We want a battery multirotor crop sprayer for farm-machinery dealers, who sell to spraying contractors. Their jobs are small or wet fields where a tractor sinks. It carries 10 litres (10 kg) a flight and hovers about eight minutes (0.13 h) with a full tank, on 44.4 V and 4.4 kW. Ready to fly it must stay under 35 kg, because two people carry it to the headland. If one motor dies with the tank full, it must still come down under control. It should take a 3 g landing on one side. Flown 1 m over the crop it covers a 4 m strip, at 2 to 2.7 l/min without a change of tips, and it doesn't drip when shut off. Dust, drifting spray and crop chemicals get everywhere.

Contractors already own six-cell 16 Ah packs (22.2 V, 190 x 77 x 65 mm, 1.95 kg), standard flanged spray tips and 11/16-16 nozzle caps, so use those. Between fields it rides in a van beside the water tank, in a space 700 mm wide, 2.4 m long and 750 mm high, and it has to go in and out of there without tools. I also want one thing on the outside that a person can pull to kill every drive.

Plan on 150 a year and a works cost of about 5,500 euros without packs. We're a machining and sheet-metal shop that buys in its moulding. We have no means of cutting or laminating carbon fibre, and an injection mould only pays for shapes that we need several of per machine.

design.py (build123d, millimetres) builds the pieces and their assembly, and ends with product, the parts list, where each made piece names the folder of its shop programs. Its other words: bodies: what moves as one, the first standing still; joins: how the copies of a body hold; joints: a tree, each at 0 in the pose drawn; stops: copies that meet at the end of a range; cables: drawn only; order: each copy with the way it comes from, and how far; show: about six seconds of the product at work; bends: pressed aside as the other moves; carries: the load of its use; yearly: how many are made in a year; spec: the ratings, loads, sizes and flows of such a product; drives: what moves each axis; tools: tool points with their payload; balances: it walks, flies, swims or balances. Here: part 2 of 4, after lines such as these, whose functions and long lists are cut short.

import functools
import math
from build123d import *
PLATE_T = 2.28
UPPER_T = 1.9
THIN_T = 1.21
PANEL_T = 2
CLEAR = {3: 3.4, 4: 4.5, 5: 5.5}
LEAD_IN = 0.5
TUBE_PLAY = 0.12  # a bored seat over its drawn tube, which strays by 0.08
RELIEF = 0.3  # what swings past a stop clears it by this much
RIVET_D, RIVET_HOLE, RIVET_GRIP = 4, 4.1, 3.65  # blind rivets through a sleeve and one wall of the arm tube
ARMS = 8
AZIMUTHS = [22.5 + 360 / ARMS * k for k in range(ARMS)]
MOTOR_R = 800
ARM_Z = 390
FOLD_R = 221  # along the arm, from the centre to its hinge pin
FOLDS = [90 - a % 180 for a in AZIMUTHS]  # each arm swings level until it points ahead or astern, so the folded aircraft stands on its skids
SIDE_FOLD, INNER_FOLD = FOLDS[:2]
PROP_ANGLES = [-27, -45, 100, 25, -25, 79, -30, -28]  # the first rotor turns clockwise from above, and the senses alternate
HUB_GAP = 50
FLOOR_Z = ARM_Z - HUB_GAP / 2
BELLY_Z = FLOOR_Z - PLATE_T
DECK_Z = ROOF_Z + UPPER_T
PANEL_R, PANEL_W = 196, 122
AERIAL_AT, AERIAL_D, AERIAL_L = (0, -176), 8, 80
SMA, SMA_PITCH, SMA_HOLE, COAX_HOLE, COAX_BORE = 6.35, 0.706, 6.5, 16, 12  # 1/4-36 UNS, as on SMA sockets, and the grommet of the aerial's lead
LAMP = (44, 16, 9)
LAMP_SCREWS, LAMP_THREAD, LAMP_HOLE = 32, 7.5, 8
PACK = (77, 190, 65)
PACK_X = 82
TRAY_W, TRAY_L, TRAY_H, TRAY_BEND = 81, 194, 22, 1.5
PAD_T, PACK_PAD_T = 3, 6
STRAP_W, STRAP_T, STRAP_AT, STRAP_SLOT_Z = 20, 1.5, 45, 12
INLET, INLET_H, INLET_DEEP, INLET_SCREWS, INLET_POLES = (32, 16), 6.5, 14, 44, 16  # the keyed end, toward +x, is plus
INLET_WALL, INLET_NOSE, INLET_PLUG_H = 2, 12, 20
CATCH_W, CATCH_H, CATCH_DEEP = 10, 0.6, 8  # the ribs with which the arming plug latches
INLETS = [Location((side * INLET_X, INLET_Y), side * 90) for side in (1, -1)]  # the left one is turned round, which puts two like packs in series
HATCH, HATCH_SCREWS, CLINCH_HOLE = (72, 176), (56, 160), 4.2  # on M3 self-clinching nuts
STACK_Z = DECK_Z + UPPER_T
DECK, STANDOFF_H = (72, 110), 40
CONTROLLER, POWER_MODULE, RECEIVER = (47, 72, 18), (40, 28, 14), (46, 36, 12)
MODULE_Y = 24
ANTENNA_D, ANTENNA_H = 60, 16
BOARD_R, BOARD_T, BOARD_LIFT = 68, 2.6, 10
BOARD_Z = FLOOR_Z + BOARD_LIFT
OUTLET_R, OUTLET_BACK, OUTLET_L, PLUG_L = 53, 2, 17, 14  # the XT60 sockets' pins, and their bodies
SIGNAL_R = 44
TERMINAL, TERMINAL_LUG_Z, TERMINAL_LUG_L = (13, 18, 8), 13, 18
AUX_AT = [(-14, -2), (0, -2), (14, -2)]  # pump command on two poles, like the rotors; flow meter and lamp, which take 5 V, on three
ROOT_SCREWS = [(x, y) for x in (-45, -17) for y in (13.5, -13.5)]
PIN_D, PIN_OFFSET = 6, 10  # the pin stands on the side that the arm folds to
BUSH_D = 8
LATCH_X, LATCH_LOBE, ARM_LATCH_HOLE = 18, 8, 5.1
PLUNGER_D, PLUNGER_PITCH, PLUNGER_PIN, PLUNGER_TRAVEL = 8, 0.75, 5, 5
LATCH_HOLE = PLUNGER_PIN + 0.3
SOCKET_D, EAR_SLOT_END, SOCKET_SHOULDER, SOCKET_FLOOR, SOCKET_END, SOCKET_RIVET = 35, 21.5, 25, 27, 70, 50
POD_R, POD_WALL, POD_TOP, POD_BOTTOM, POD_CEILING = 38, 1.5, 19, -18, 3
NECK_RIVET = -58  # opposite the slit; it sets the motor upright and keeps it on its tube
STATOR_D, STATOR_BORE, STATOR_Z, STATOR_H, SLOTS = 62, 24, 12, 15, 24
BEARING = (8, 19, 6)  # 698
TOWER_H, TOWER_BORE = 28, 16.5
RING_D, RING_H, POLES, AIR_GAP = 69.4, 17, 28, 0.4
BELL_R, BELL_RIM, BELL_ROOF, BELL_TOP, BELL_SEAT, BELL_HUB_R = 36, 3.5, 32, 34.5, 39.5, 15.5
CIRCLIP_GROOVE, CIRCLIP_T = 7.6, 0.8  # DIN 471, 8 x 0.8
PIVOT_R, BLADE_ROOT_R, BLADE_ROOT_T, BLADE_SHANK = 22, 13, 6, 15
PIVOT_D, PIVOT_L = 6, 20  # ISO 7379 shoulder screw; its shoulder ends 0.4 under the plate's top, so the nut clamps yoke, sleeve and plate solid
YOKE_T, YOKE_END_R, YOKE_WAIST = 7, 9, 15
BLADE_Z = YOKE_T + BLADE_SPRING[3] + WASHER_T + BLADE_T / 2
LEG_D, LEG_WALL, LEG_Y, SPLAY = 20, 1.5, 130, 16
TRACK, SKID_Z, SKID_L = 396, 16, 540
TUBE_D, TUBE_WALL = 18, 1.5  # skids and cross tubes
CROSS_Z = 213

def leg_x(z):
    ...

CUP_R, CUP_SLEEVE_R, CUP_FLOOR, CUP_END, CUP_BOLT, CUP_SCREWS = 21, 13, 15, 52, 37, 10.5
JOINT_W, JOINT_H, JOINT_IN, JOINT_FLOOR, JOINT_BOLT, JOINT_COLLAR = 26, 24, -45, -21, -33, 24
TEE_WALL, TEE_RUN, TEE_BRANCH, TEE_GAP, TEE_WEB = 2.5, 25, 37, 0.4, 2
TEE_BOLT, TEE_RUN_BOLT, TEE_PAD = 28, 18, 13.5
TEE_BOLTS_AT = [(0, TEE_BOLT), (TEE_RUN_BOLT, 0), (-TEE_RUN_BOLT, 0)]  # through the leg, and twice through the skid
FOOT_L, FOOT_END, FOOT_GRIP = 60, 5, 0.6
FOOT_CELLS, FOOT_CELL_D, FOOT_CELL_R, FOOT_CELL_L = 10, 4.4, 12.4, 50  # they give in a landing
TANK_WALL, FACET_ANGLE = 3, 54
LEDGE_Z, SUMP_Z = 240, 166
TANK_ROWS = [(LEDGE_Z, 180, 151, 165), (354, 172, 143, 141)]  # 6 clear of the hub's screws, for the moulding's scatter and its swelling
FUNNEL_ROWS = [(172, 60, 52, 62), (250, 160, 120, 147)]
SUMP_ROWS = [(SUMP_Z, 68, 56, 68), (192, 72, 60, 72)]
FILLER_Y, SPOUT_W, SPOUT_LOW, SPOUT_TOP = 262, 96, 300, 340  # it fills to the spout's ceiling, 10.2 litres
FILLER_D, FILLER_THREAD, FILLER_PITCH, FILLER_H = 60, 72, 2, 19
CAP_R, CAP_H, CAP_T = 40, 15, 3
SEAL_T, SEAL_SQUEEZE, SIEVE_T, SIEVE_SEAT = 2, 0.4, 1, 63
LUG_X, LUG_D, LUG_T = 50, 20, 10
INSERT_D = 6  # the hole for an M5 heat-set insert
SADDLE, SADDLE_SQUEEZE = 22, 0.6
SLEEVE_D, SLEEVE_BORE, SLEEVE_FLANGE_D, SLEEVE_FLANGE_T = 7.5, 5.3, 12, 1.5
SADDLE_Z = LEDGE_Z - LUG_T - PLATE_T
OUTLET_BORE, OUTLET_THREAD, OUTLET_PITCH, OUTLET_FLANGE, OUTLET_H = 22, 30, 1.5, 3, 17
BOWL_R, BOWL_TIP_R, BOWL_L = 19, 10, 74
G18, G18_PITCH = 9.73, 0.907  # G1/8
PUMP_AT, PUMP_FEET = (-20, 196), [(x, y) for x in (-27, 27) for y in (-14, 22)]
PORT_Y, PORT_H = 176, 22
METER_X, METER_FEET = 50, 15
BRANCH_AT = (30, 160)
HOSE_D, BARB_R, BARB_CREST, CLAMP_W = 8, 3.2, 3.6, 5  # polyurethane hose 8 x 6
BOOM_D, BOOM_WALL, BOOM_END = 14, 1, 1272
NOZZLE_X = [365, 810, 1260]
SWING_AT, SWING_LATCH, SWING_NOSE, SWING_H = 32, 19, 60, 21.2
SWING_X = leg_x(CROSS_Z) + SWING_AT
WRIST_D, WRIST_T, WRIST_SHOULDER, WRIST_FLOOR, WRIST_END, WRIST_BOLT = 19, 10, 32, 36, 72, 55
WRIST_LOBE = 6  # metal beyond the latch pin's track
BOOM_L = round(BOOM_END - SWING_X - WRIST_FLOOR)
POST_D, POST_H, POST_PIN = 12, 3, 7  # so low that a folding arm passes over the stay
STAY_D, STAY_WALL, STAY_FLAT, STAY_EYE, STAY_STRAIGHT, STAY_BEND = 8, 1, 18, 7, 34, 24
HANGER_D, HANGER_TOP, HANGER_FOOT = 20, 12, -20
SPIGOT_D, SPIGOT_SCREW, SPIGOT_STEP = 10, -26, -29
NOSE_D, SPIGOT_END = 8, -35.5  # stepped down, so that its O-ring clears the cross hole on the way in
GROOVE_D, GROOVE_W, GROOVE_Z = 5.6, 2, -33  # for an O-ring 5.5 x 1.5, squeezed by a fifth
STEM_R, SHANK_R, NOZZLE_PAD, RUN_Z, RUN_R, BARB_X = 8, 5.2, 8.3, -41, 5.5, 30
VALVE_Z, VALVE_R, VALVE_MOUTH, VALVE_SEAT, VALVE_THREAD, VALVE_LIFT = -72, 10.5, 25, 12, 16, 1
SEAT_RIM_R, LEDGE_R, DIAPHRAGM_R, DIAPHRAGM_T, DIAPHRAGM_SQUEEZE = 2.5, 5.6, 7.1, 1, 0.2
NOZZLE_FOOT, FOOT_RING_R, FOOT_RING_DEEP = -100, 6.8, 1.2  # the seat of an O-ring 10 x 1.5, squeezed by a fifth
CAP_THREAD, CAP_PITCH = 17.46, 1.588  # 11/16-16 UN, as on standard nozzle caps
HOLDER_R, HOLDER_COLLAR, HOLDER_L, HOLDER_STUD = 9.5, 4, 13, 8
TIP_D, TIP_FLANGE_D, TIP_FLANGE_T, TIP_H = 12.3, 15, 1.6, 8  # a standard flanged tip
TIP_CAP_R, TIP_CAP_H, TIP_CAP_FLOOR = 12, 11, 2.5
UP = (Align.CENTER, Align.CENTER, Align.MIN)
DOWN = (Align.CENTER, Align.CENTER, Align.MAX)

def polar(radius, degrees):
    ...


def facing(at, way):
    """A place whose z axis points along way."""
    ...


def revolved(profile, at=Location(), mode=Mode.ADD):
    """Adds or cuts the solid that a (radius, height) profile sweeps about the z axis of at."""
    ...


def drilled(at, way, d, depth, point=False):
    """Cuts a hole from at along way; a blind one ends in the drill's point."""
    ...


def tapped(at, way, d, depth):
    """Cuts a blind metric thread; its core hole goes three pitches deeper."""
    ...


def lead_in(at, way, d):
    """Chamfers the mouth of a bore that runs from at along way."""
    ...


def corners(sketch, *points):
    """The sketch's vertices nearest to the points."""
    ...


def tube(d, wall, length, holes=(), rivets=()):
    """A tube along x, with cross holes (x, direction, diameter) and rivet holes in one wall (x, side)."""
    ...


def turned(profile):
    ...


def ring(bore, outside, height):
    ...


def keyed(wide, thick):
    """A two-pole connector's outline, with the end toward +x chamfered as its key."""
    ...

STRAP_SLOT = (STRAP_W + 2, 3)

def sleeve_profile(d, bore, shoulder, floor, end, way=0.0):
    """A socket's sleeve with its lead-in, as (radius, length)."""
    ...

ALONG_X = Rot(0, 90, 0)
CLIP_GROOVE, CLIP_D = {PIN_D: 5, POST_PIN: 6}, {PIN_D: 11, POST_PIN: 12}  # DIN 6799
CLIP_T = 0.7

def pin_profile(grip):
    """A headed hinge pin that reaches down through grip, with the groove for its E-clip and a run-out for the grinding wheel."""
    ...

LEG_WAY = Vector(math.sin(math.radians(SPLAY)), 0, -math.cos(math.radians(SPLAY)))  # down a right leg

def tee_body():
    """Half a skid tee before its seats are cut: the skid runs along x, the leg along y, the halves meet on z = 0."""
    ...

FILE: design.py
def make_tee_half():
    with BuildPart() as half:
        add(tee_body())
        Cylinder(TUBE_D / 2, 3 * TEE_RUN, rotation=(0, 90, 0), mode=Mode.SUBTRACT)
        revolved([(0, 0), (TUBE_D / 2 - 0.5, 0), (LEG_D / 2, TUBE_D / 2 + 0.5), (LEG_D / 2, 2 * TEE_BRANCH), (0, 2 * TEE_BRANCH)], Rot(-90, 0, 0), Mode.SUBTRACT)
        with Locations(*TEE_BOLTS_AT):
            Hole(CLEAR[4] / 2)
    return half.part


def foot_body():
    with BuildPart() as foot:
        Cylinder(SKID_Z, FOOT_L, align=UP)
        fillet(foot.edges().group_by(Axis.Z)[-1], 5)
    return foot.part


def make_skid_foot():
    """It stands 4.5 proud of the tees, so that rubber and the skid's overhang take a landing first."""
    with BuildPart() as foot:
        add(foot_body())
        r = (TUBE_D - FOOT_GRIP) / 2
        revolved([(0, 0), (r + 1, 0), (r, 1.5), (r, FOOT_L - FOOT_END), (0, FOOT_L - FOOT_END)], mode=Mode.SUBTRACT)
        with PolarLocations(FOOT_CELL_R, FOOT_CELLS):
            Cone(FOOT_CELL_D / 2, FOOT_CELL_D / 2 - 0.4, FOOT_CELL_L, align=UP, mode=Mode.SUBTRACT)
    return foot.part


# ---------------------------------------------------------------- tank


def faceted(rows):
    """An eight-sided body through rows of (height, half width, half depth, distance of the corner facets)."""
    cos, sin = polar(1, FACET_ANGLE)
    with BuildPart() as body:
        for z, wide, deep, facet in rows:
            quarter = [(wide, (facet - wide * cos) / sin), ((facet - deep * sin) / cos, deep)]
            half = quarter + [(-x, y) for x, y in quarter[::-1]]
            with BuildSketch(Plane.XY.offset(z)):
                Polygon(*half, *[(-x, -y) for x, y in half], align=None)
        loft(ruled=True)
    return body.part


def rounded(rows, inset, upright, top, bottom):
    """A faceted body, or the room inset inside it, with these radii on its upright edges and round its top and bottom."""
    with BuildPart() as body:
        add(faceted(rows))
        if inset:
            offset(amount=-inset, kind=Kind.INTERSECTION)
        fillet(body.edges().filter_by(lambda e: abs((e @ 1 - e @ 0).Z) > 5), upright - inset)
        for radius, end in ((top, -1), (bottom, 0)):
            if radius:
                fillet(body.faces().sort_by(Axis.Z)[end].edges(), radius - inset)
    return body.part


@functools.cache
def tank_body(inset):
    """The tank's outer skin, or the room that lies inset inside it: filler spout, barrel, funnel and sump."""
    with BuildPart() as body:
        with BuildSketch(Plane.XY.offset(SPOUT_LOW + inset)), Locations((0, FILLER_Y / 2)):
            SlotCenterToCenter(FILLER_Y, SPOUT_W - 2 * inset, rotation=90)
        extrude(amount=SPOUT_TOP - SPOUT_LOW - 2 * inset)
        fillet(body.edges().filter_by(Axis.Z, reverse=True), 8 - inset)
        add(rounded(TANK_ROWS, inset, 48, 38, 8))
        fillet(body.edges(Select.NEW), 4 + inset)
        add(rounded(FUNNEL_ROWS, inset, 30, 0, 0))
        add(rounded(SUMP_ROWS, inset, 30, 0, 7))
    return body.part


FILLER_HOLE = FILLER_D + 4
SUMP_HOLE = OUTLET_BORE + 3


def make_tank():
    with BuildPart() as tank:
        add(tank_body(0))
        add(tank_body(TANK_WALL), mode=Mode.SUBTRACT)
        drilled((0, FILLER_Y, SPOUT_TOP), (0, 0, -1), FILLER_HOLE, 2 * TANK_WALL)
        drilled((0, 0, SUMP_Z), (0, 0, 1), SUMP_HOLE, 2 * TANK_WALL)
    return tank.part


def neck_profile(bore, hole, thread, pitch, flange_r, height):
    """A spin-welded neck: pilot, flange, thread relief and thread, from the inner end outward."""
    r, root = thread / 2, thread / 2 - 0.75 * pitch
    return [(bore / 2, -2), (hole / 2 - 0.1, -2), (hole / 2 - 0.1, 0), (flange_r, 0), (flange_r, OUTLET_FLANGE), (root, OUTLET_FLANGE), (root, OUTLET_FLANGE + 2 * pitch), (r, OUTLET_FLANGE + 2 * pitch),
            (r, height - 0.75 * pitch), (root, height), (bore / 2, height)]


FILLER_PROFILE = neck_profile(FILLER_D, FILLER_HOLE, FILLER_THREAD, FILLER_PITCH, CAP_R, FILLER_H)
OUTLET_PROFILE = neck_profile(OUTLET_BORE, SUMP_HOLE, OUTLET_THREAD, OUTLET_PITCH, BOWL_R + 2, OUTLET_H)


def make_filler_neck():
    """The sieve lies flush in its mouth, so that the cap's seal bears on the rim."""
    with BuildPart() as neck:
        revolved(FILLER_PROFILE)
        drilled((0, 0, FILLER_H), (0, 0, -1), SIEVE_SEAT, SIEVE_T)
    return neck.part


def make_outlet_neck():
    return turned(OUTLET_PROFILE)


CAP_RELIEF, CAP_VENT, CAP_FLUTES, CAP_FLUTE_R = 4, 5, 12, 9.525 / 2
BLEED_D, BLEED_AT, UMBRELLA_R = 2, [(5.5, 0), (-5.5, 0)], 8.5  # under the vent valve's umbrella


def make_filler_cap():
    """z = 0 is its ceiling, which presses the seal."""
    r, low = FILLER_THREAD / 2, CAP_T - CAP_H - 2
    with BuildPart() as cap:
        revolved([(CAP_VENT / 2, 0), (r + 0.3, 0), (r + 0.3, -CAP_RELIEF), (r, -CAP_RELIEF), (r, low), (CAP_R + 1, low), (CAP_R + 1, CAP_T - 1.5), (CAP_R - 0.5, CAP_T), (CAP_VENT / 2, CAP_T)])
        with PolarLocations(CAP_R + CAP_FLUTE_R - 0.5, CAP_FLUTES):
            Hole(CAP_FLUTE_R)
        with Locations(*BLEED_AT):
            Hole(BLEED_D / 2)
    return cap.part


SEAL_BORE, SEAL_D = FILLER_D - 2, FILLER_THREAD + 0.8  # tight in the relief of the cap's thread


def make_cap_seal():
    return ring(SEAL_BORE, SEAL_D, SEAL_T)


def make_tank_lug():
    return ring(INSERT_D, LUG_D, LUG_T)


def make_lug_washer():
    return ring(CLEAR[5], LUG_D, PLATE_T)


def saddle_body():
    with BuildPart() as saddle:
        with BuildSketch():
            RectangleRounded(SADDLE, SADDLE, 3)
        extrude(amount=CROSS_Z + 5 - SADDLE_Z, taper=2)
    return saddle.part


def make_tank_saddle():
    with BuildPart() as saddle:
        add(saddle_body())
        with Locations((0, 0, CROSS_Z - SADDLE_Z - SADDLE_SQUEEZE)):
            Cylinder(TUBE_D / 2, 2 * SADDLE, rotation=(0, 90, 0), mode=Mode.SUBTRACT)
        Hole(SLEEVE_D / 2)
    return saddle.part


SLEEVE_Z = CROSS_Z - TUBE_D / 2
SLEEVE_PROFILE = [(SLEEVE_BORE / 2, SADDLE_Z - SLEEVE_Z), (SLEEVE_D / 2, SADDLE_Z - SLEEVE_Z), (SLEEVE_D / 2, 0), (SLEEVE_FLANGE_D / 2, 0), (SLEEVE_FLANGE_D / 2, -SLEEVE_FLANGE_T), (SLEEVE_BORE / 2, -SLEEVE_FLANGE_T)]


def make_tank_sleeve():
    """Through cross tube and saddle: the tank's bolt is tightened on it, and crushes neither."""
    return turned(SLEEVE_PROFILE)


BOWL_SEAL, BOWL_DEPTH = 1.6, OUTLET_H - OUTLET_FLANGE + SIEVE_T
BOWL_RELIEF = BOWL_DEPTH - 4
BOWL_OUTSIDE = [(BOWL_TIP_R - 0.5, BOWL_L), (BOWL_TIP_R, BOWL_L - 0.5), (BOWL_TIP_R, BOWL_L - 14), (BOWL_R - 3, BOWL_DEPTH + 8), (BOWL_R, BOWL_DEPTH + 4), (BOWL_R, 0)]
BOWL_INSIDE = [(17.3, 0), (17.3, BOWL_SEAL), (OUTLET_THREAD / 2, BOWL_SEAL), (OUTLET_THREAD / 2, BOWL_RELIEF), (OUTLET_THREAD / 2 + 0.2, BOWL_RELIEF), (OUTLET_THREAD / 2 + 0.2, BOWL_DEPTH),
               (11.5, BOWL_DEPTH), (7, BOWL_L - 18), (G18 / 2, BOWL_L - 18), (G18 / 2, BOWL_L)]


def make_strainer_bowl():
    """z runs from its mouth to the G1/8 port."""
    return turned(BOWL_OUTSIDE + BOWL_INSIDE)


PUMP_SCREWS = [(PUMP_AT[0] + x, PUMP_AT[1] + y) for x, y in PUMP_FEET]
METER_SCREWS = [(METER_X, PORT_Y + side * METER_FEET) for side in (1, -1)]
BRANCH_SCREW = (BRANCH_AT[0], BRANCH_AT[1] - 10)


def make_pump_plate():
    with BuildPart() as plate:
        with BuildSketch() as plan:
            Polygon((-62, LEG_Y - 11), (64, LEG_Y - 11), (64, PORT_Y + 24), (16, PORT_Y + 24), (16, PUMP_AT[1] + 31), (-62, PUMP_AT[1] + 31), align=None)
            fillet(plan.vertices(), 6)
            with Locations((LUG_X, LEG_Y), (-LUG_X, LEG_Y)):
                Circle(CLEAR[5] / 2, mode=Mode.SUBTRACT)
            with Locations(*PUMP_SCREWS):
                Circle(CLEAR[4] / 2, mode=Mode.SUBTRACT)
            with Locations(*METER_SCREWS, BRANCH_SCREW):
                Circle(CLEAR[3] / 2, mode=Mode.SUBTRACT)
            with Locations((PUMP_AT[0], PUMP_AT[1] - 12)):
                RectangleRounded(34, 60, 10, mode=Mode.SUBTRACT)
        extrude(amount=PLATE_T)
    return plate.part


# ---------------------------------------------------------------- boom and nozzles

WRIST_SLEEVE = sleeve_profile(WRIST_D, BOOM_D, WRIST_SHOULDER, WRIST_FLOOR, WRIST_END)


def wrist_outline():
    """The boom's tongue: a pad on its back stops it when spread, its flank when folded; the latch pin rides on the quadrant from hole to hole."""
    out, r, reach = WRIST_D / 2, WRIST_D / 2 - RELIEF, SWING_LATCH + WRIST_LOBE
    with BuildSketch() as tongue:
        Circle(reach)
        Rectangle(reach, reach, align=(Align.MIN, Align.MAX), mode=Mode.INTERSECT)
        Polygon((-r, r), (-r, -3), (-out, -7), (-out, -reach), (0, -reach), (0, -out), (WRIST_SHOULDER, -out), (WRIST_SHOULDER, out), (7, out), (3, r), align=None)
        fillet(corners(tongue, (-r, r)), r)
        fillet(corners(tongue, (-out, -reach), (reach, -out)), WRIST_LOBE)
    return tongue.sketch


WRIST_LATCHES = [(SWING_LATCH, 0), (0, -SWING_LATCH)]  # spread, folded


def make_boom_socket():
    with BuildPart() as socket:
        extrude(wrist_outline(), amount=WRIST_T / 2, both=True)
        revolved(WRIST_SLEEVE, ALONG_X)
        for at, d in (((0, 0), BUSH_D), ((WRIST_BOLT, 0), CLEAR[4]), *((at, LATCH_HOLE) for at in WRIST_LATCHES)):
            drilled((*at, WRIST_D), (0, 0, -1), d, 2 * WRIST_D)
        lead_in((0, 0, WRIST_T / 2), (0, 0, -1), BUSH_D)
    return socket.part


def make_boom_pin():
    return turned(pin_profile(SWING_H))


BOOM_HOLES = [(x - WRIST_FLOOR, (0, 0, 1), CLEAR[4]) for x in (WRIST_BOLT, *(x - SWING_X for x in NOZZLE_X))]


def make_boom_tube():
    return tube(BOOM_D, BOOM_WALL, BOOM_L, BOOM_HOLES)


POST_GROOVE = POST_H + 2 * STAY_WALL + 0.3
POST_PROFILE = [(0, 0), (POST_D / 2, 0), (POST_D / 2, POST_H), (POST_PIN / 2, POST_H), (POST_PIN / 2, POST_GROOVE), (CLIP_GROOVE[POST_PIN] / 2, POST_GROOVE), (CLIP_GROOVE[POST_PIN] / 2, POST_GROOVE + 0.8),
                (POST_PIN / 2, POST_GROOVE + 0.8), (POST_PIN / 2, POST_GROOVE + 2), (POST_PIN / 2 - 0.5, POST_GROOVE + 2.5), (0, POST_GROOVE + 2.5)]


def make_stay_post():
    """Tapped right through."""
    with BuildPart() as post:
        revolved(POST_PROFILE)
        Hole(2)
    return post.part


STAY_SPAN = NOZZLE_X[1] - SWING_X
STAY_DROP = FLOOR_Z + POST_H - CROSS_Z - HANGER_TOP
STAY_HOLES = (POST_PIN + 0.2, CLEAR[4])


def stay_path():
    """The stay's centre line from eye to eye: level at both ends, slanting between."""
    knee = STAY_STRAIGHT - STAY_EYE + 3
    with BuildLine() as path:
        FilletPolyline((-STAY_EYE, 0, 0), (knee, 0, 0), (STAY_SPAN - knee, 0, -STAY_DROP), (STAY_SPAN + STAY_EYE, 0, -STAY_DROP), radius=STAY_BEND)
    return path.wire()


def make_boom_stay():
    """A tube whose ends are pressed flat."""
    path, fade = stay_path(), 1.2 * STAY_D
    wide = math.pi * (STAY_D - STAY_WALL) / 2 + STAY_WALL
    share = (STAY_FLAT + fade) / path.length
    middle = path.trim(share, 1 - share)
    with BuildPart() as stay:
        with BuildSketch(Plane(middle @ 0, z_dir=middle % 0)):
            Circle(STAY_D / 2)
            Circle(STAY_D / 2 - STAY_WALL, mode=Mode.SUBTRACT)
        sweep(path=middle)
        for end, way, hole in ((path @ 0, 1, STAY_HOLES[0]), (path @ 1, -1, STAY_HOLES[1])):
            across = Plane(end, x_dir=(0, 1, 0), z_dir=(way, 0, 0))
            with BuildSketch(across):
                SlotOverall(wide, 2 * STAY_WALL)
            extrude(amount=STAY_FLAT)
            for grow, mode in ((0, Mode.ADD), (-2 * STAY_WALL, Mode.SUBTRACT)):
                with BuildSketch(across.offset(STAY_FLAT)):
                    RectangleRounded(wide + grow, 2 * STAY_WALL + grow * 0.95, STAY_WALL + grow * 0.475 - 0.01)
                with BuildSketch(across.offset(STAY_FLAT + fade)):
                    RectangleRounded(STAY_D + grow, STAY_D + grow, (STAY_D + grow) / 2 - 0.01)
                loft(mode=mode)
            drilled(end + Vector(way * STAY_EYE, 0, STAY_D), (0, 0, -1), hole, 2 * STAY_D)
    return stay.part


SPIGOT_R, NOSE_R = (SPIGOT_D - 0.1) / 2, (NOSE_D - 0.1) / 2
HANGER_PROFILE = [(0, SPIGOT_END), (NOSE_R - 0.5, SPIGOT_END), (NOSE_R, SPIGOT_END + 0.5), (NOSE_R, GROOVE_Z - GROOVE_W / 2), (GROOVE_D / 2, GROOVE_Z - GROOVE_W / 2), (GROOVE_D / 2, GROOVE_Z + GROOVE_W / 2),
                  (NOSE_R, GROOVE_Z + GROOVE_W / 2), (NOSE_R, SPIGOT_STEP - 1), (SPIGOT_R, SPIGOT_STEP), (SPIGOT_R, HANGER_FOOT), (STEM_R, HANGER_FOOT),
                  (HANGER_D / 2, HANGER_FOOT + 8), (HANGER_D / 2, HANGER_TOP - 0.5), (HANGER_D / 2 - 0.5, HANGER_TOP), (0, HANGER_TOP)]
HANGER_THREAD = 31.5


def make_nozzle_hanger():
    """Slides on the boom, where a screw pins it. Its spigot shuts the nozzle's stem with an O-ring; a cross screw on the dry side holds the nozzle in line with the boom."""
    with BuildPart() as hanger:
        revolved(HANGER_PROFILE)
        tapped((0, 0, HANGER_TOP), (0, 0, -1), 4, HANGER_THREAD)
        drilled((0, 0, HANGER_TOP), (0, 0, -1), CLEAR[4], HANGER_TOP)
        drilled((-HANGER_D, 0, 0), (1, 0, 0), BOOM_D + TUBE_PLAY, 2 * HANGER_D)
        drilled((0, -SPIGOT_D, SPIGOT_SCREW), (0, 1, 0), 3, 2 * SPIGOT_D)
    return hanger.part


def barb(root, tip):
    """The profile of a hose barb, from the root of its shank."""
    return [(BARB_R, root), (BARB_R, root + CLAMP_W + 1), (BARB_CREST, root + CLAMP_W + 1), (2.8, tip), (0, tip)]


BARB_ROOT = 17


def nozzle_skin(barbs):
    """Stem, the cross screw's pad, hose barbs on the sides in barbs, and the boss of the drip valve."""
    with BuildPart() as skin:
        revolved([(0, NOZZLE_FOOT), (STEM_R + 0.5, NOZZLE_FOOT), (STEM_R + 0.5, NOZZLE_FOOT + 11), (SHANK_R, NOZZLE_FOOT + 16), (SHANK_R, RUN_Z - 11), (STEM_R - 1.5, RUN_Z - 7), (STEM_R - 1.5, RUN_Z),
                  (STEM_R, SPIGOT_END - 1), (STEM_R, HANGER_FOOT), (0, HANGER_FOOT)])
        revolved([(0, 0), (3.8, 0), (3.4, NOZZLE_PAD), (0, NOZZLE_PAD)], facing((0, 0, SPIGOT_SCREW), (0, -1, 0)))
        for side in barbs:
            revolved([(0, 0), (RUN_R, 0), (RUN_R, BARB_ROOT - 2), *barb(BARB_ROOT, BARB_X)], facing((0, 0, RUN_Z), (side, 0, 0)))
        revolved([(0, 1.5), (LEDGE_R + 1, 2.2), (LEDGE_R + 2.5, 4), (LEDGE_R + 2.5, VALVE_SEAT - 3.5), (VALVE_R, VALVE_SEAT - 1.5), (VALVE_R, VALVE_MOUTH), (0, VALVE_MOUTH)], facing((0, 0, VALVE_Z), (1, 0, 0)))
    return skin.part


def nozzle_cores(barbs):
    """The passages, each by the way its core leaves: hose to stem, down to the ring round the seat, over the seat, and down to the tip.
    The ledge outside that ring is level with the seat, and takes the diaphragm's rim."""
    across = lambda z, side: facing((0, 0, z), (side, 0, 0))
    run = [(0, 0), (1.7, 0), (2, BARB_X), (0, BARB_X)]
    port, seat, nose, ring_z = VALVE_THREAD / 2 - 0.5, SPIGOT_D / 2, NOSE_D / 2 - 0.15, NOZZLE_FOOT + FOOT_RING_DEEP
    passages = {
        "+Z": [([(0, VALVE_Z + 2.9), (2.2, VALVE_Z + 2.9), (2.9, SPIGOT_END - 1.5), (nose - 0.1, SPIGOT_END), (nose, SPIGOT_STEP - 2.3), (seat, SPIGOT_STEP - 0.3), (seat + 0.1, HANGER_FOOT - 1),
                 (seat + LEAD_IN, HANGER_FOOT), (0, HANGER_FOOT)], Location())],
        "-Z": [([(0, NOZZLE_FOOT), (FOOT_RING_R, NOZZLE_FOOT), (FOOT_RING_R, ring_z), (4.35, ring_z), (4.2, NOZZLE_FOOT + 11), (2.5, NOZZLE_FOOT + 14), (2.2, VALVE_Z + 1.5), (0, VALVE_Z + 1.5)], Location())],
        "+X": [([(0, 0), (1.3, 0), (1.5, VALVE_SEAT), (SEAT_RIM_R, VALVE_SEAT), (SEAT_RIM_R + 0.2, 4.4), (LEDGE_R - 0.2, 4.4), (LEDGE_R, VALVE_SEAT), (port - 0.25, VALVE_SEAT), (port, VALVE_MOUTH),
                 (0, VALVE_MOUTH)], across(VALVE_Z, 1)),
               ([(0, 0), (1.05, 0), (1.2, 5), (0, 5)], across(VALVE_Z + 4.1, 1))],
        "-X": []}
    for side in barbs:
        passages["+X" if side > 0 else "-X"].append((run, across(RUN_Z, side)))
    return {way: [at * turned(profile) for profile, at in pins] for way, pins in passages.items() if pins}


SPIGOT_SEAT = HANGER_FOOT - SPIGOT_END + 1
NOZZLE_THREADS = [((0, 0, NOZZLE_FOOT + FOOT_RING_DEEP), (0, 0, 1), G18, G18_PITCH, HOLDER_STUD + 0.3), ((VALVE_MOUTH, 0, VALVE_Z), (-1, 0, 0), VALVE_THREAD, 1, 6.5)]


def nozzle_body(barbs):
    with BuildPart() as body:
        add(nozzle_skin(barbs))
        for pins in nozzle_cores(barbs).values():
            for pin in pins:
                add(pin, mode=Mode.SUBTRACT)
        for at, way, d, pitch, depth in NOZZLE_THREADS:
            drilled(at, way, d, depth)
            drilled(at, way, round(d - pitch + 0.01, 1), depth + 2 * pitch, point=True)
        drilled((0, 0, HANGER_FOOT), (0, 0, -1), NOSE_D, SPIGOT_SEAT, point=True)  # reamed for the O-ring
        drilled((0, -NOZZLE_PAD, SPIGOT_SCREW), (0, 1, 0), CLEAR[3], 2 * NOZZLE_PAD)
    return body.part


def make_nozzle_body():
    """One body serves all six places; at the boom's ends a cap shuts the spare barb."""
    return nozzle_body((1, -1))


STUD_RELIEF, CAP_RUN_OUT, TIP_WAY = 1.85, 2.15, 5
HOLDER_UPPER = [(G18 / 2 - 0.7, HOLDER_STUD), (G18 / 2, HOLDER_STUD - 0.7), (G18 / 2, STUD_RELIEF), (G18 / 2 - 0.7, STUD_RELIEF), (G18 / 2 - 0.7, 0), (HOLDER_R, 0)]
HOLDER_LOWER = [(CAP_THREAD / 2 - 1.1, -HOLDER_L), (CAP_THREAD / 2, 1.1 - HOLDER_L), (CAP_THREAD / 2, -HOLDER_COLLAR - CAP_RUN_OUT), (CAP_THREAD / 2 - 1.1, -HOLDER_COLLAR - CAP_RUN_OUT),
                (CAP_THREAD / 2 - 1.1, -HOLDER_COLLAR), (HOLDER_R, -HOLDER_COLLAR)]


def make_tip_holder():
    """G1/8 into the nozzle, and the cap's thread below a knurled collar."""
    return turned(HOLDER_UPPER + HOLDER_LOWER[::-1] + [(TIP_WAY / 2, -HOLDER_L), (TIP_WAY / 2, HOLDER_STUD)])


TIP_CAP_RELIEF, TIP_CAP_HOLE = 2.65, TIP_D + 0.3
TIP_CAP_OUTSIDE = [(TIP_CAP_R - 0.5, TIP_CAP_H), (TIP_CAP_R, TIP_CAP_H - 0.5), (TIP_CAP_R, 0), (TIP_CAP_R - TIP_CAP_FLOOR, -TIP_CAP_FLOOR)]


def make_tip_cap():
    """A knurled nut. Its floor, z = 0, draws the tip's flange against the gasket, once the fan is turned along the boom."""
    r = CAP_THREAD / 2
    return turned(TIP_CAP_OUTSIDE + [(TIP_CAP_HOLE / 2, -TIP_CAP_FLOOR), (TIP_CAP_HOLE / 2, 0), (r + 0.2, 0), (r + 0.2, TIP_CAP_RELIEF), (r, TIP_CAP_RELIEF), (r, TIP_CAP_H)])

# ---------------------------------------------------------------- bought parts


def screw(d, length, button=True):
    """ISO 7380 button head, or ISO 4762 cap screw."""
    head, high, key = ({3: (5.7, 1.65, 2), 4: (7.6, 2.2, 2.5), 5: (9.5, 2.75, 3)} if button else {3: (5.5, 3, 2.5), 4: (7, 4, 3), 5: (8.5, 5, 4)})[d]
    crown = [(head / 2, 0.15 * high), (0.42 * head, 0.55 * high), (0.27 * head, high)] if button else [(head / 2, 0.9 * high), (0.45 * head, high)]
    with BuildPart() as part:
        revolved([(0, -length), (0.4 * d, -length), (d / 2, 0.1 * d - length), (d / 2, 0), (head / 2, 0), *crown, (0, high)])
        with BuildSketch(Plane.XY.offset(high)):
            RegularPolygon(key / 2, 6, major_radius=False)
        extrude(amount=-0.55 * high, mode=Mode.SUBTRACT)
    return part.part


def hexagon_nut(d, locking):
    """ISO 4032 or, with a nylon ring, ISO 10511."""
    flats, hexagon, high = {3: (5.5, 2.4, 4), 4: (7, 3.2, 5), 5: (8, 4.7, 6.2)}[d]
    with BuildPart() as nut:
        with BuildSketch():
            RegularPolygon(flats / 2, 6, major_radius=False)
        extrude(amount=hexagon)
        if locking:
            Cylinder(0.46 * flats, high, align=UP)
        Hole(d / 2)
    return nut.part


def make_blade_bolt():
    """ISO 7379 with an M5 thread; z = 0 is the end of its shoulder."""
    r, top = PIVOT_D / 2, PIVOT_L + 4.5
    with BuildPart() as bolt:
        revolved([(0, -9.5), (2, -9.5), (2.5, -9), (2.5, -2.4), (1.93, -2.4), (1.93, 0), (r - 0.2, 0), (r, 0.2), (r, PIVOT_L - 2), (r - 0.18, PIVOT_L - 2), (r - 0.18, PIVOT_L), (5, PIVOT_L), (5, top - 0.4), (4.6, top), (0, top)])
        with BuildSketch(Plane.XY.offset(top)):
            RegularPolygon(1.5, 6, major_radius=False)
        extrude(amount=-2.4, mode=Mode.SUBTRACT)
    return bolt.part


def make_rivet():
    """A dome-head blind rivet as set, with its mandrel; z = 0 is under its head."""
    r, back = RIVET_D / 2, -RIVET_GRIP
    return turned([(0, back - 5.6), (1.2, back - 5.6), (2.15, back - 4), (2.9, back - 1.4), (r, back), (r, 0), (4.2, 0), (4.2, 0.6), (2.7, 1.4), (1.2, 1.7), (1.2, 0.5), (0, 0.5)])


def wave_washer(bore, outside, sheet, high):
    """Three waves, at its fitted height."""
    swing = (high - sheet) / 2
    rims = [Edge.make_spline([(*polar(d / 2, angle), swing + swing * polar(1, 3 * angle)[0]) for angle in range(0, 360, 10)], periodic=True) for d in (bore, outside)]
    with BuildPart() as washer:
        extrude(Face.make_surface_from_curves(*rims), amount=sheet, dir=(0, 0, 1))
    return washer.part


def cable_seal(d, length, leads):
    """A rubber insert with a hole (x, y, diameter) that grips each lead."""
    with BuildPart() as seal:
        Cylinder(d / 2, length, align=UP)
        for x, y, size in leads:
            drilled((x, y, 0), (0, 0, 1), size, length)
    return seal.part


def e_clip(shaft):
    """DIN 6799."""
    groove = CLIP_GROOVE[shaft]
    with BuildPart() as clip:
        with BuildSketch():
            Circle(CLIP_D[shaft] / 2)
            Circle(groove / 2, mode=Mode.SUBTRACT)
            Polygon((0, 0.41 * groove), (0, -0.41 * groove), (groove / 2, -0.41 * groove), (2 * groove, -0.8 * groove), (2 * groove, 0.8 * groove), (groove / 2, 0.41 * groove), align=None, mode=Mode.SUBTRACT)
        extrude(amount=CLIP_T)
    return clip.part


def make_circlip():
    r = CIRCLIP_GROOVE / 2
    with BuildPart() as clip:
        with BuildSketch():
            with Locations((0, 0.3)):
                Circle(r + 1.2)
            Rectangle(6.6, r + 3, align=(Align.CENTER, Align.MAX))
            Circle(r, mode=Mode.SUBTRACT)
            Rectangle(1.8, 3 * r, align=(Align.CENTER, Align.MAX), mode=Mode.SUBTRACT)
            with Locations((2.1, -r - 1.6), (-2.1, -r - 1.6)):
                Circle(0.6, mode=Mode.SUBTRACT)
        extrude(amount=CIRCLIP_T)
    return clip.part


RACE_R, BALL_TRACK, BALL_D = 5.75, 6.75, 3


def make_bearing_inner():
    with BuildPart() as inner:
        add(ring(BEARING[0], 2 * RACE_R, BEARING[2]))
        with Locations((0, 0, BEARING[2] / 2)):
            Torus(BALL_TRACK, BALL_D / 2 + 0.02, mode=Mode.SUBTRACT)
    return inner.part


def make_bearing_outer():
    """The outer ring with its seals, and the balls that run in the inner ring's groove."""
    r, wide, lip = BEARING[1] / 2, BEARING[2], RACE_R + 0.05
    with BuildPart() as outer:
        revolved([(lip, 0.3), (8, 0.3), (8, 0), (r, 0), (r, wide), (8, wide), (8, wide - 0.3), (lip, wide - 0.3)])
        with Locations((0, 0, wide / 2)):
            Torus(BALL_TRACK, BALL_D / 2)
    return outer.part


def make_stator():
    r = STATOR_D / 2
    with BuildPart() as stator:
        revolved([(STATOR_BORE / 2, 0), (17.5, 0), (18.5, -3.5), (r - 3.5, -3.5), (r - 2, 0), (r, 0), (r, STATOR_H), (r - 2, STATOR_H), (r - 3.5, STATOR_H + 3.5), (18.5, STATOR_H + 3.5), (17.5, STATOR_H), (STATOR_BORE / 2, STATOR_H)])
        with PolarLocations(r - 6, SLOTS, 180 / SLOTS):  # the gaps between the coils
            Box(14, 1.2, 4 * STATOR_H, mode=Mode.SUBTRACT)
    return stator.part


def make_magnet_ring():
    r = STATOR_D / 2 + AIR_GAP
    with BuildPart() as rotor:
        with BuildSketch():
            Circle(RING_D / 2)
            Circle(r, mode=Mode.SUBTRACT)
            with PolarLocations(r, POLES):  # the gaps between the magnets
                Rectangle(4, 1.2, mode=Mode.SUBTRACT)
        extrude(amount=-RING_H)
    return rotor.part


def module(size, corner=3):
    with BuildPart() as case:
        with BuildSketch():
            RectangleRounded(size[0], size[1], corner)
        extrude(amount=size[2])
        chamfer(case.edges().group_by(Axis.Z)[-1], 1)
    return case.part


def make_battery():
    with BuildPart() as pack:
        with BuildSketch(Plane.XZ):
            RectangleRounded(PACK[0], PACK[2], 4, align=(Align.CENTER, Align.MIN))
        extrude(amount=PACK[1] / 2, both=True)
    return pack.part

def make_battery_strap():
    """Over the pack, out through the tray's slots and back on itself; z = 0 is the tray's underside."""
    top, low = THIN_T + PACK_PAD_T + PACK[2], STRAP_SLOT_Z + STRAP_SLOT[1] / 2
    inner, outer = PACK[0] / 2, TRAY_W / 2 + THIN_T
    with BuildPart() as strap:
        with BuildSketch(Plane.XZ) as side:
            half = [(inner, top), (inner, low - STRAP_T), (outer + STRAP_T, low - STRAP_T), (outer + STRAP_T, TRAY_H + 2), (inner + STRAP_T + 1, TRAY_H + 8), (inner + 2 * STRAP_T, top - 15), (inner + STRAP_T, top - 15), (inner + STRAP_T, top + STRAP_T)]
            Polygon(*[(-x, z) for x, z in half[::-1]], *half, align=None)
            with Locations(((inner + STRAP_T + outer) / 2, low), (-(inner + STRAP_T + outer) / 2, low)):
                Rectangle(outer - inner - STRAP_T, TRAY_H + 0.5 - low, align=(Align.CENTER, Align.MIN), mode=Mode.SUBTRACT)
        extrude(amount=STRAP_W / 2, both=True)
    return strap.part


def catch_ribs(gap):
    """A rib with two ramps on each flat side of a plug's nose, or with gap the grooves that they latch in; z = 0 is the socket's face."""
    with BuildPart() as ribs:
        with BuildSketch(Plane.YZ), Locations((0, -CATCH_DEEP)), GridLocations(INLET[1] - 2 * INLET_WALL - 0.2, 0, 2, 1):
            Ellipse(CATCH_H + gap, 3 * CATCH_H + gap)
        extrude(amount=CATCH_W / 2 + gap, both=True)
    return ribs.part


def make_panel_socket(latching=False):
    """Its flange lies on z = 0; the plug's nose enters a keyed well."""
    with BuildPart() as socket:
        with BuildSketch():
            SlotCenterToCenter(INLET_SCREWS, INLET[1])
        extrude(amount=INLET_H)
        extrude(keyed(*INLET), amount=-INLET_DEEP)
        extrude(Plane.XY.offset(INLET_H) * keyed(INLET[0] - 2 * INLET_WALL, INLET[1] - 2 * INLET_WALL), amount=-INLET_NOSE - 0.5, mode=Mode.SUBTRACT)
        if latching:
            add(Pos(0, 0, INLET_H) * catch_ribs(0.04), mode=Mode.SUBTRACT)
        with GridLocations(INLET_SCREWS, 0, 2, 1):
            Hole(1.5)
    return socket.part


def make_battery_plug():
    with BuildPart() as plug:
        extrude(keyed(*INLET), amount=INLET_PLUG_H)
        extrude(keyed(INLET[0] - 2 * INLET_WALL - 0.2, INLET[1] - 2 * INLET_WALL - 0.2), amount=-INLET_NOSE)
    return plug.part


def make_arming_plug():
    """It bridges its two poles through the main fuse, and has a loop for two fingers."""
    with BuildPart() as plug:
        add(make_battery_plug())
        add(catch_ribs(0))
        with Locations((0, 0, 4)):
            add(module((56, 22, 20), 5))
        with BuildSketch(Plane.XZ), Locations((0, 32)):
            RectangleRounded(50, 28, 9)
            RectangleRounded(42, 20, 5, mode=Mode.SUBTRACT)
        extrude(amount=3, both=True)
    return plug.part


def keyed_plug(wide, thick, length):
    """A keyed plug along z."""
    with BuildPart() as plug:
        extrude(keyed(wide, thick), amount=length)
    return plug.part


XT60, XT30, XH2, XH3, XH14 = (15.6, 8), (10.2, 5.2), (7.5, 5.8), (10, 5.8), (37.5, 5.8)


def make_battery_terminal():
    """A soldered M6 terminal block; an insulating boot covers it, its screw and the lead's crimp lug, which points to -y."""
    with BuildPart() as terminal:
        Box(*TERMINAL, align=UP)
        Cylinder(6, TERMINAL_LUG_Z + 6, align=UP)
        revolved([(0, 0), (5, 0), (5, TERMINAL_LUG_L), (0, TERMINAL_LUG_L)], facing((0, 0, TERMINAL_LUG_Z), (0, -1, 0)))
    return terminal.part


SMA_L, SMA_NUT_T, SMA_DEEP, SMA_BACK = 10, 1.8, 5, 8


def make_aerial():
    """A whip along z, on its SMA nut."""
    r = AERIAL_D / 2
    return turned([(SMA / 2, 0), (r + 0.5, 0), (r + 0.5, 9), (r, 10), (r - 1.5, AERIAL_L - 1), (r - 2.5, AERIAL_L), (0, AERIAL_L), (0, SMA_DEEP), (SMA / 2, SMA_DEEP)])


def sma_hexagon(height):
    with BuildPart() as hexagon:
        with BuildSketch():
            RegularPolygon(4, 6, major_radius=False)
        extrude(amount=height)
    return hexagon.part


def make_aerial_socket():
    """A bulkhead socket: its hexagon seats on z = 0 with an O-ring, its thread points down, its lead leaves upward."""
    with BuildPart() as socket:
        add(sma_hexagon(2))
        Cylinder(2, SMA_BACK, align=UP)
        Cylinder(SMA / 2, SMA_L, align=DOWN)
    return socket.part


def make_aerial_nut():
    with BuildPart() as nut:
        add(sma_hexagon(SMA_NUT_T))
        Hole(SMA / 2)
    return nut.part


def make_receiver():
    """One aerial stands on it, the other is led out under the nose."""
    with BuildPart() as receiver:
        add(module(RECEIVER))
        Cylinder(SMA / 2, RECEIVER[2] + SMA_DEEP + 1, align=UP)
    return receiver.part


def make_lamp():
    with BuildPart() as lamp:
        add(module(LAMP))
        for side in (1, -1):
            drilled((side * LAMP_SCREWS / 2, 0, 0), (0, 0, 1), 3, LAMP_THREAD)
    return lamp.part


def make_antenna():
    with BuildPart() as antenna:
        Cylinder(ANTENNA_D / 2, ANTENNA_H, align=UP)
        fillet(antenna.edges().group_by(Axis.Z)[-1], 6)
    return antenna.part


def standoff(length, stud):
    """M3: tapped right through, or with a stud down and a thread up."""
    with BuildPart() as part:
        Cylinder(3.25, length, align=UP)
        chamfer(part.edges().filter_by(GeomType.CIRCLE), 0.44)
        with BuildSketch():
            RegularPolygon(2.75, 6, major_radius=False, rotation=30)
        extrude(amount=length, mode=Mode.INTERSECT)
        if stud:
            revolved([(0, -6), (1.2, -6), (1.5, -5.7), (1.5, -0.75), (1.175, -0.75), (1.175, 0), (0, 0)])
        drilled((0, 0, length), (0, 0, -1), 3, 6 if stud else length)
    return part.part


def grommet(hole, bore, flange, pierced=()):
    """For a 2 mm panel, whose upper face is z = 0. A blind one has a skin, pierced (x, y, diameter) for its leads."""
    with BuildPart() as part:
        with Locations((0, 0, 1), (0, 0, -3)):
            Cylinder(hole / 2 + flange, 2)
        fillet(part.edges(), 0.8)
        Cylinder(hole / 2, 2, align=DOWN)
        Hole(bore / 2)
        fillet(part.edges().filter_by(GeomType.CIRCLE).filter_by(lambda e: abs(e.radius - bore / 2) < 0.01), 0.4)
        if pierced:
            with Locations((0, 0, -0.5)):
                add(cable_seal(hole, 1, pierced))
    return part.part


def make_tube_plug():
    # Its ribs, below z = 0, are drawn as the boom's bore has bent them
    r, core = BOOM_D / 2 - BOOM_WALL, BOOM_D / 2 - BOOM_WALL - 1
    ribs = [corner for z in (-8, -5.5, -3) for corner in ((core, z), (r + 0.02, z + 1), (r + 0.02, z + 1.6), (core, z + 1.6))]
    return turned([(0, -1), (core - 1.2, -1), (core - 1.2, -8), *ribs, (core, 0), (BOOM_D / 2, 0), (BOOM_D / 2, 1.5), (r - 1, 3), (0, 3)])


def make_insert():
    return turned([(2.5, -8), (3, -8), (3, 0), (2.5, 0)])


def make_clinch_nut():
    return turned([(1.5, -0.9), (CLINCH_HOLE / 2, -0.9), (CLINCH_HOLE / 2, 0), (3.15, 0), (3.15, 1.5), (1.5, 1.5)])


def make_thumb_screw():
    with BuildPart() as part:
        revolved([(0, -8), (1.6, -8), (2, -7.6), (2, 0), (4, 0), (4, 6), (7.6, 6), (8, 6.4), (8, 9.1), (7.6, 9.5), (0, 9.5)])
        with Locations((0, 0, 8)), PolarLocations(8, 24):
            Box(0.7, 0.7, 4, rotation=(0, 0, 45), mode=Mode.SUBTRACT)
    return part.part


def make_plunger_body():
    with BuildPart() as body:
        Cylinder(PLUNGER_D / 2, 5, align=DOWN)
        with BuildSketch():
            RegularPolygon(5, 6, major_radius=False)
        extrude(amount=4)
        Hole(PLUNGER_PIN / 2 + 0.03)
    return body.part


def make_plunger_knob():
    r, tip = PLUNGER_PIN / 2, -5 - PLUNGER_TRAVEL
    return turned([(0, tip), (r - 0.4, tip), (r, tip + 0.4), (r, 4), (6.5, 4), (6.5, 8), (10.5, 12), (10.5, 14.5), (8, 16.5), (0, 17)])


def make_filler_sieve():
    with BuildPart() as sieve:
        r = FILLER_D / 2 - 0.5
        revolved([(0, -30), (r - 4, -30), (r, 0), (SIEVE_SEAT / 2 - 0.3, 0), (SIEVE_SEAT / 2 - 0.3, SIEVE_T), (r - 1, SIEVE_T), (r - 4.9, -29), (0, -29)])
        with Locations((0, 0, -16)), PolarLocations(r - 2, 8):  # the meshed windows
            Box(10, 14, 20, mode=Mode.SUBTRACT)
    return sieve.part


def make_strainer():
    with BuildPart() as basket:
        revolved([(10, 0), (13.5, 0), (13.5, SIEVE_T), (10.8, SIEVE_T), (4.4, 28), (0, 28), (0, 27), (3.6, 27)])
        with Locations((0, 0, 14)), PolarLocations(8, 4):  # the meshed windows
            Box(10, 4.5, 20, mode=Mode.SUBTRACT)
    return basket.part


def o_ring(bore, cord):
    with BuildPart() as seal:
        Torus((bore + cord) / 2, cord / 2)
    return seal.part


def make_vent_valve():
    """It snaps through the cap, whose ceiling is z = 0. The duckbill lets air in; the umbrella lets it out of a warm tank, and holds back what sloshes."""
    r = CAP_VENT / 2
    return turned([(0, -8), (1, -8), (r - 0.5, -2), (r + 0.5, -0.6), (r + 0.5, 0), (r, 0), (r, CAP_T), (UMBRELLA_R, CAP_T), (UMBRELLA_R, CAP_T + 0.4), (r + 1, CAP_T + 1.4), (1.2, CAP_T + 1.4), (1.2, -2), (0, -7)])


def make_hose_clamp():
    """Closed on the hose, whose wall it squeezes from 1 to 0.8 on the barb's shank."""
    with BuildPart() as clamp:
        with BuildSketch():
            for band, mode in ((0.5, Mode.ADD), (0, Mode.SUBTRACT)):
                Circle(HOSE_D / 2 + band, mode=mode)
                with Locations((0, HOSE_D / 2 + 1.5)):  # the ear
                    RectangleRounded(3 + 2 * band, 1.2 + 2 * band, 0.5 + band, mode=mode)
        extrude(amount=CLAMP_W / 2, both=True)
    return clamp.part


def make_barb_cap():
    """As stretched over an end nozzle's spare barb, whose root is z = 0. A hose clamp holds it behind the barb's crest."""
    r, tip = HOSE_D / 2, BARB_X - BARB_ROOT
    return turned([*barb(0, tip), (0, tip + 2), (r, tip + 2), (r + 0.4, CLAMP_W + 0.5), (r, CLAMP_W + 0.5), (r, 0)])


ELBOW_AXIS, ELBOW_REACH = 15, 23.5


def make_elbow():
    with BuildPart() as elbow:
        Cylinder(G18 / 2, 6, align=DOWN)
        with BuildSketch():
            RegularPolygon(6.5, 6, major_radius=False)
        extrude(amount=5)
        revolved([(0, 5), (7.5, 5), (7.5, ELBOW_AXIS + 4.5), (4.5, ELBOW_AXIS + 7.5), (0, ELBOW_AXIS + 7.5)])
        revolved([(0, 0), (7, 0), (7, ELBOW_REACH - 2.5), (5, ELBOW_REACH - 2.5), (6, ELBOW_REACH), (0, ELBOW_REACH)], facing((0, 0, ELBOW_AXIS), (1, 0, 0)))
        drilled((0, 0, -6), (0, 0, 1), 5.6, ELBOW_AXIS + 9)
        drilled((0, 0, ELBOW_AXIS), (1, 0, 0), 5.4, ELBOW_REACH)
    return elbow.part


PUMP_HEAD, PUMP_PORT = 21, 33


def make_pump_body():
    """Diaphragm head, crank case and foot; the shaft runs along y at the ports' height."""
    ports = PORT_Y - PUMP_AT[1]
    with BuildPart() as pump:
        with BuildSketch():
            RectangleRounded(66, 48, 4)
        extrude(amount=4)
        with BuildSketch(Plane.XZ.offset(-2)):
            RectangleRounded(2 * PUMP_HEAD, 44, 8, align=(Align.CENTER, Align.MIN))
        extrude(amount=40)
        revolved([(0, 0), (17, 0), (17, 12), (4, 12), (4, 38), (0, 38)], facing((0, 0, PORT_H + 1), (0, 1, 0)))
        for side in (1, -1):
            revolved([(0, 0), (BARB_R, 0), *barb(PUMP_HEAD, PUMP_PORT)], facing((0, ports, PORT_H), (side, 0, 0)))
        drilled((-PUMP_PORT, ports, PORT_H), (1, 0, 0), 4.5, 2 * PUMP_PORT)
        with Locations(*PUMP_FEET):
            Cylinder(4, 7, align=UP)
            Cylinder(2, 7, align=UP, mode=Mode.SUBTRACT)
    return pump.part


def make_pump_rotor():
    """The bell of the pump's motor, along z."""
    with BuildPart() as rotor:
        revolved([(4.03, 12.3), (17, 12.3), (17, 41), (13, 45), (0, 45), (0, 38.03), (4.03, 38.03)])
        with Locations((0, 0, 45)), PolarLocations(9, 5):
            Hole(2.5, 4)
    return rotor.part


METER_R, METER_PORT = 11, 22


def make_flow_meter():
    with BuildPart() as meter:
        with BuildSketch():
            SlotCenterToCenter(2 * METER_FEET, 9, rotation=90)
        extrude(amount=6)
        Cylinder(METER_R, PORT_H + 8, align=UP)
        for side in (1, -1):
            revolved([(0, 0), (BARB_R, 0), *barb(METER_R, METER_PORT)], facing((0, 0, PORT_H), (side, 0, 0)))
            drilled((0, side * METER_FEET, 0), (0, 0, 1), 3, 6)
        drilled((-METER_PORT, 0, PORT_H), (1, 0, 0), 4.5, 2 * METER_PORT)
    return meter.part


BRANCH_PORT, BRANCH_DROP = 22, 9.5


def make_hose_tee():
    """It hangs under z = 0 by its eye; the inlet points to +y."""
    with BuildPart() as tee:
        for way in ((1, 0, 0), (-1, 0, 0), (0, 1, 0)):
            r = 7 if way[0] else 6.8
            revolved([(0, 0), (r, 0), (r, BRANCH_PORT - 2.5), (5, BRANCH_PORT - 2.5), (6, BRANCH_PORT), (0, BRANCH_PORT)], facing((0, 0, -BRANCH_DROP), way))
        eye = (0, BRANCH_SCREW[1] - BRANCH_AT[1], 0)
        with Locations(eye):
            Cylinder(4.5, 13, align=DOWN)
        drilled(eye, (0, 0, -1), 3, 10)
        drilled((-BRANCH_PORT, 0, -BRANCH_DROP), (1, 0, 0), 5.6, 2 * BRANCH_PORT)
        drilled((0, 0, -BRANCH_DROP), (0, 1, 0), 5.4, BRANCH_PORT)
    return tee.part


VALVE_LEDGE = VALVE_SEAT - VALVE_MOUTH


def make_valve_cap():
    """z = 0 seats on the boss. Its nose clamps the diaphragm's rim on the ledge, and its spring lies dry behind the poppet."""
    r, nose = VALVE_THREAD / 2, VALVE_LEDGE + DIAPHRAGM_T - DIAPHRAGM_SQUEEZE
    with BuildPart() as cap:
        revolved([(2.53, -6), (LEDGE_R + 0.2, -6), (LEDGE_R + 0.2, nose), (DIAPHRAGM_R - 0.1, nose), (DIAPHRAGM_R - 0.1, -5), (r, -5), (r, 0), (13, 0), (13, 10), (9, 13), (8, 17), (0, 17), (0, 8), (2.53, 8)])
        with Locations((0, 0, 6)), PolarLocations(14.3, 8):
            Cylinder(2.5, 14, mode=Mode.SUBTRACT)
    return cap.part


def make_valve_diaphragm():
    """As the pressure in the ring round the seat lifts it: 0.7 bar on 35 square millimetres balances the spring's 2.5 N."""
    wet = [(0, VALVE_LEDGE + VALVE_LIFT), (SEAT_RIM_R + 0.5, VALVE_LEDGE + VALVE_LIFT), (LEDGE_R, VALVE_LEDGE), (DIAPHRAGM_R, VALVE_LEDGE)]
    return turned(wet + [(r, z + DIAPHRAGM_T) for r, z in wet[::-1]])


def make_valve_poppet():
    """The spring presses it on the diaphragm's back."""
    face, r = VALVE_LEDGE + VALVE_LIFT + DIAPHRAGM_T, SEAT_RIM_R + 0.5
    return turned([(0, face), (r, face), (r, face + 1.5), (2.5, face + 2.5), (2.5, 8), (0, 8)])


def make_spray_tip():
    """z = 0 is the underside of its flange."""
    r, end = TIP_D / 2, TIP_FLANGE_T - TIP_H
    with BuildPart() as tip:
        revolved([(2.5, TIP_FLANGE_T), (TIP_FLANGE_D / 2, TIP_FLANGE_T), (TIP_FLANGE_D / 2, 0), (r, 0), (r, end + 3), (r - 2, end), (0.5, end), (0.5, end + 2.5), (2.5, end + 4)])
        with BuildSketch(Plane.YZ):  # the groove that spreads the fan along the boom
            Polygon((0, end + 2), (-1, end - 0.1), (1, end - 0.1), align=None)
        extrude(amount=TIP_D, both=True, mode=Mode.SUBTRACT)
    return tip.part

# ---------------------------------------------------------------- places

FLIP = Rot(180, 0, 0)
TOWARD_Y, FROM_Y = Rot(-90, 0, 0), Rot(90, 0, 0)  # turn z to +y and to -y
ROOTS = [Rot(0, 0, a) * Pos(FOLD_R, 0, ARM_Z) for a in AZIMUTHS]
SOCKETS = [root if fold > 0 else root * FLIP for root, fold in zip(ROOTS, FOLDS)]
PINS = [root * Pos(0, math.copysign(PIN_OFFSET, fold), 0) for root, fold in zip(ROOTS, FOLDS)]
SIDE_ARMS, INNER_ARMS = ([k for k, fold in enumerate(FOLDS) if abs(fold) == angle] for angle in (SIDE_FOLD, INNER_FOLD))
PODS = [Rot(0, 0, a) * Pos(MOTOR_R, 0, ARM_Z) for a in AZIMUTHS]
RIVETS = [at * Pos(x, 0, 0) * turn * Pos(0, 0, SOCKET_D / 2) for root, pod in zip(ROOTS, PODS) for at, x, turn in ((root, SOCKET_RIVET, TOWARD_Y), (root, SOCKET_RIVET, FROM_Y), (pod, NECK_RIVET, FROM_Y))]
MOTORS = [pod * Pos(0, 0, POD_TOP) for pod in PODS]
ROTORS = [motor * Rot(0, 0, angle - a) for motor, a, angle in zip(MOTORS, AZIMUTHS, PROP_ANGLES)]
YOKES = [rotor * Pos(0, 0, BELL_SEAT) for rotor in ROTORS]
PIVOTS = [[yoke * Rot(0, 0, turn) * Pos(PIVOT_R, 0, BLADE_Z) for turn in (0, 180)] for yoke in YOKES]
PIVOT_FEET = [at * Pos(0, 0, YOKE_T - BLADE_Z) for pair in PIVOTS for at in pair]
BEARINGS = [motor * Pos(0, 0, z) for motor in MOTORS for z in (0, TOWER_H - BEARING[2])]
PANELS = [Rot(0, 0, 360 / ARMS * k) * Pos(0, PANEL_T / 2 - PANEL_R, ARM_Z) * FROM_Y for k in range(ARMS)]  # the first is the front one
ARMING_PANEL = PANELS[6]
ARMING = ARMING_PANEL * Pos(0, 0, UPPER_T)
PACK_SOCKETS = [Pos(0, 0, DECK_Z) * at for at in INLETS]
HALVES = [Rot(0, 0, 0), Rot(0, 0, 180)]  # right, left
CORNERS = [Pos(0, y, 0) * half for y in (LEG_Y, -LEG_Y) for half in HALVES]  # rear right, rear left, front right, front left
CUPS = [corner * Pos(leg_x(BELLY_Z), 0, BELLY_Z) * Rot(0, -SPLAY, 0) for corner in CORNERS]
KNUCKLES = [corner * Pos(leg_x(CROSS_Z), 0, CROSS_Z) for corner in CORNERS]
TEES = [corner * Location(Plane((TRACK / 2, 0, SKID_Z), x_dir=(0, 1, 0), z_dir=Vector(0, 1, 0).cross(-LEG_WAY))) for corner in CORNERS]
LUGS = [Pos(x, y, LEDGE_Z - LUG_T) for y in (LEG_Y, -LEG_Y) for x in (LUG_X, -LUG_X)]
SWINGS = [knuckle_at * Pos(SWING_AT, 0, 0) for knuckle_at in KNUCKLES[:2]]
HANGERS = [swing * Pos(x - SWING_X, 0, 0) for swing in SWINGS for x in NOZZLE_X]
NOZZLES = [at * Rot(0, 0, 180 * (k % 3 < 2)) for k, at in enumerate(HANGERS)]  # the end valves point outward, the others inward
VALVES = [at * Pos(VALVE_MOUTH, 0, VALVE_Z) * ALONG_X for at in NOZZLES]
LATCHES = [root * Pos(LATCH_X, 0, HUB_GAP / 2) for root in ROOTS] + [swing * Pos(SWING_LATCH, 0, SWING_H / 2) for swing in SWINGS]
TRAYS = [Pos(x, 0, DECK_Z) for x in (PACK_X, -PACK_X)]
STACK_TOP = STACK_Z + STANDOFF_H + PANEL_T
AERIALS = [Pos(*AERIAL_AT, FLOOR_Z - SMA_L + SMA_DEEP) * FLIP, Pos(0, -MODULE_Y, STACK_TOP + RECEIVER[2] + 1)]  # the second, under the dome
HATCH_AT = [at.position for at in GridLocations(*HATCH_SCREWS, 2, 2)]
BOARD_TOP = BOARD_Z + BOARD_T
OUTLETS = [Rot(0, 0, a) * Pos(OUTLET_R - OUTLET_BACK, 0, BOARD_TOP + XT60[1] / 2) * Rot(90, 0, 0) * ALONG_X * Rot(0, 0, 180) for a in AZIMUTHS]
SIGNALS = [Rot(0, 0, a) * Pos(SIGNAL_R, 0, BOARD_TOP) for a in AZIMUTHS] + [Pos(*AUX_AT[0], BOARD_TOP)]
FILLER_TOP = SPOUT_TOP + FILLER_H
CAP = Pos(0, FILLER_Y, FILLER_TOP + SEAL_T - SEAL_SQUEEZE)
BOWL = Pos(0, 0, SUMP_Z - OUTLET_FLANGE) * FLIP
ELBOW = BOWL * Pos(0, 0, BOWL_L) * Rot(0, 0, 180)
SHELF_Z = SADDLE_Z + PLATE_T
PUMP_SHAFT = Pos(*PUMP_AT, SHELF_Z + PORT_H + 1) * TOWARD_Y
BARBS = [(at * Pos(0, 0, RUN_Z), side, BARB_ROOT) for at in NOZZLES for side in (-1, 1)]
BARBS += [(Pos(x, PORT_Y, SHELF_Z + PORT_H), side, root) for x, root in ((PUMP_AT[0], PUMP_HEAD), (METER_X, METER_R)) for side in (-1, 1)]
HOSE_CLAMPS = [at * Rot(0, 90 * side, 0) * Pos(0, 0, root + (CLAMP_W + 1) / 2) for at, side, root in BARBS]

ROOT_SCREW_AT = [(root * Pos(x, y, 0)).position for root in ROOTS for x, y in ROOT_SCREWS]
CUP_SCREW_AT = [(corner * Pos(leg_x(BELLY_Z) + x, y, FLOOR_Z)).position for corner in CORNERS for x in (CUP_SCREWS, -CUP_SCREWS) for y in (CUP_SCREWS, -CUP_SCREWS)]
GEAR_BOLTS = [(cup * Pos(0, 0, -CUP_BOLT), 2 * CUP_SLEEVE_R) for cup in CUPS] + [(at * Pos(x, 0, 0), JOINT_W) for x in (0, JOINT_BOLT) for at in KNUCKLES]
GEAR_BOLTS = [(Pos(at.position) * (FROM_Y if at.position.Y > 0 else TOWARD_Y), grip) for at, grip in GEAR_BOLTS]  # heads toward the tank, nuts outside
TEE_BOLTS = [(tee * Pos(x, y, 0), 2 * TEE_PAD) for tee in TEES for x, y in TEE_BOLTS_AT]
BOOM_BOLTS = [(swing * Pos(WRIST_BOLT, 0, 0), WRIST_D) for swing in SWINGS]


def heads(bolts):
    return [at * Pos(0, 0, grip / 2) for at, grip in bolts]
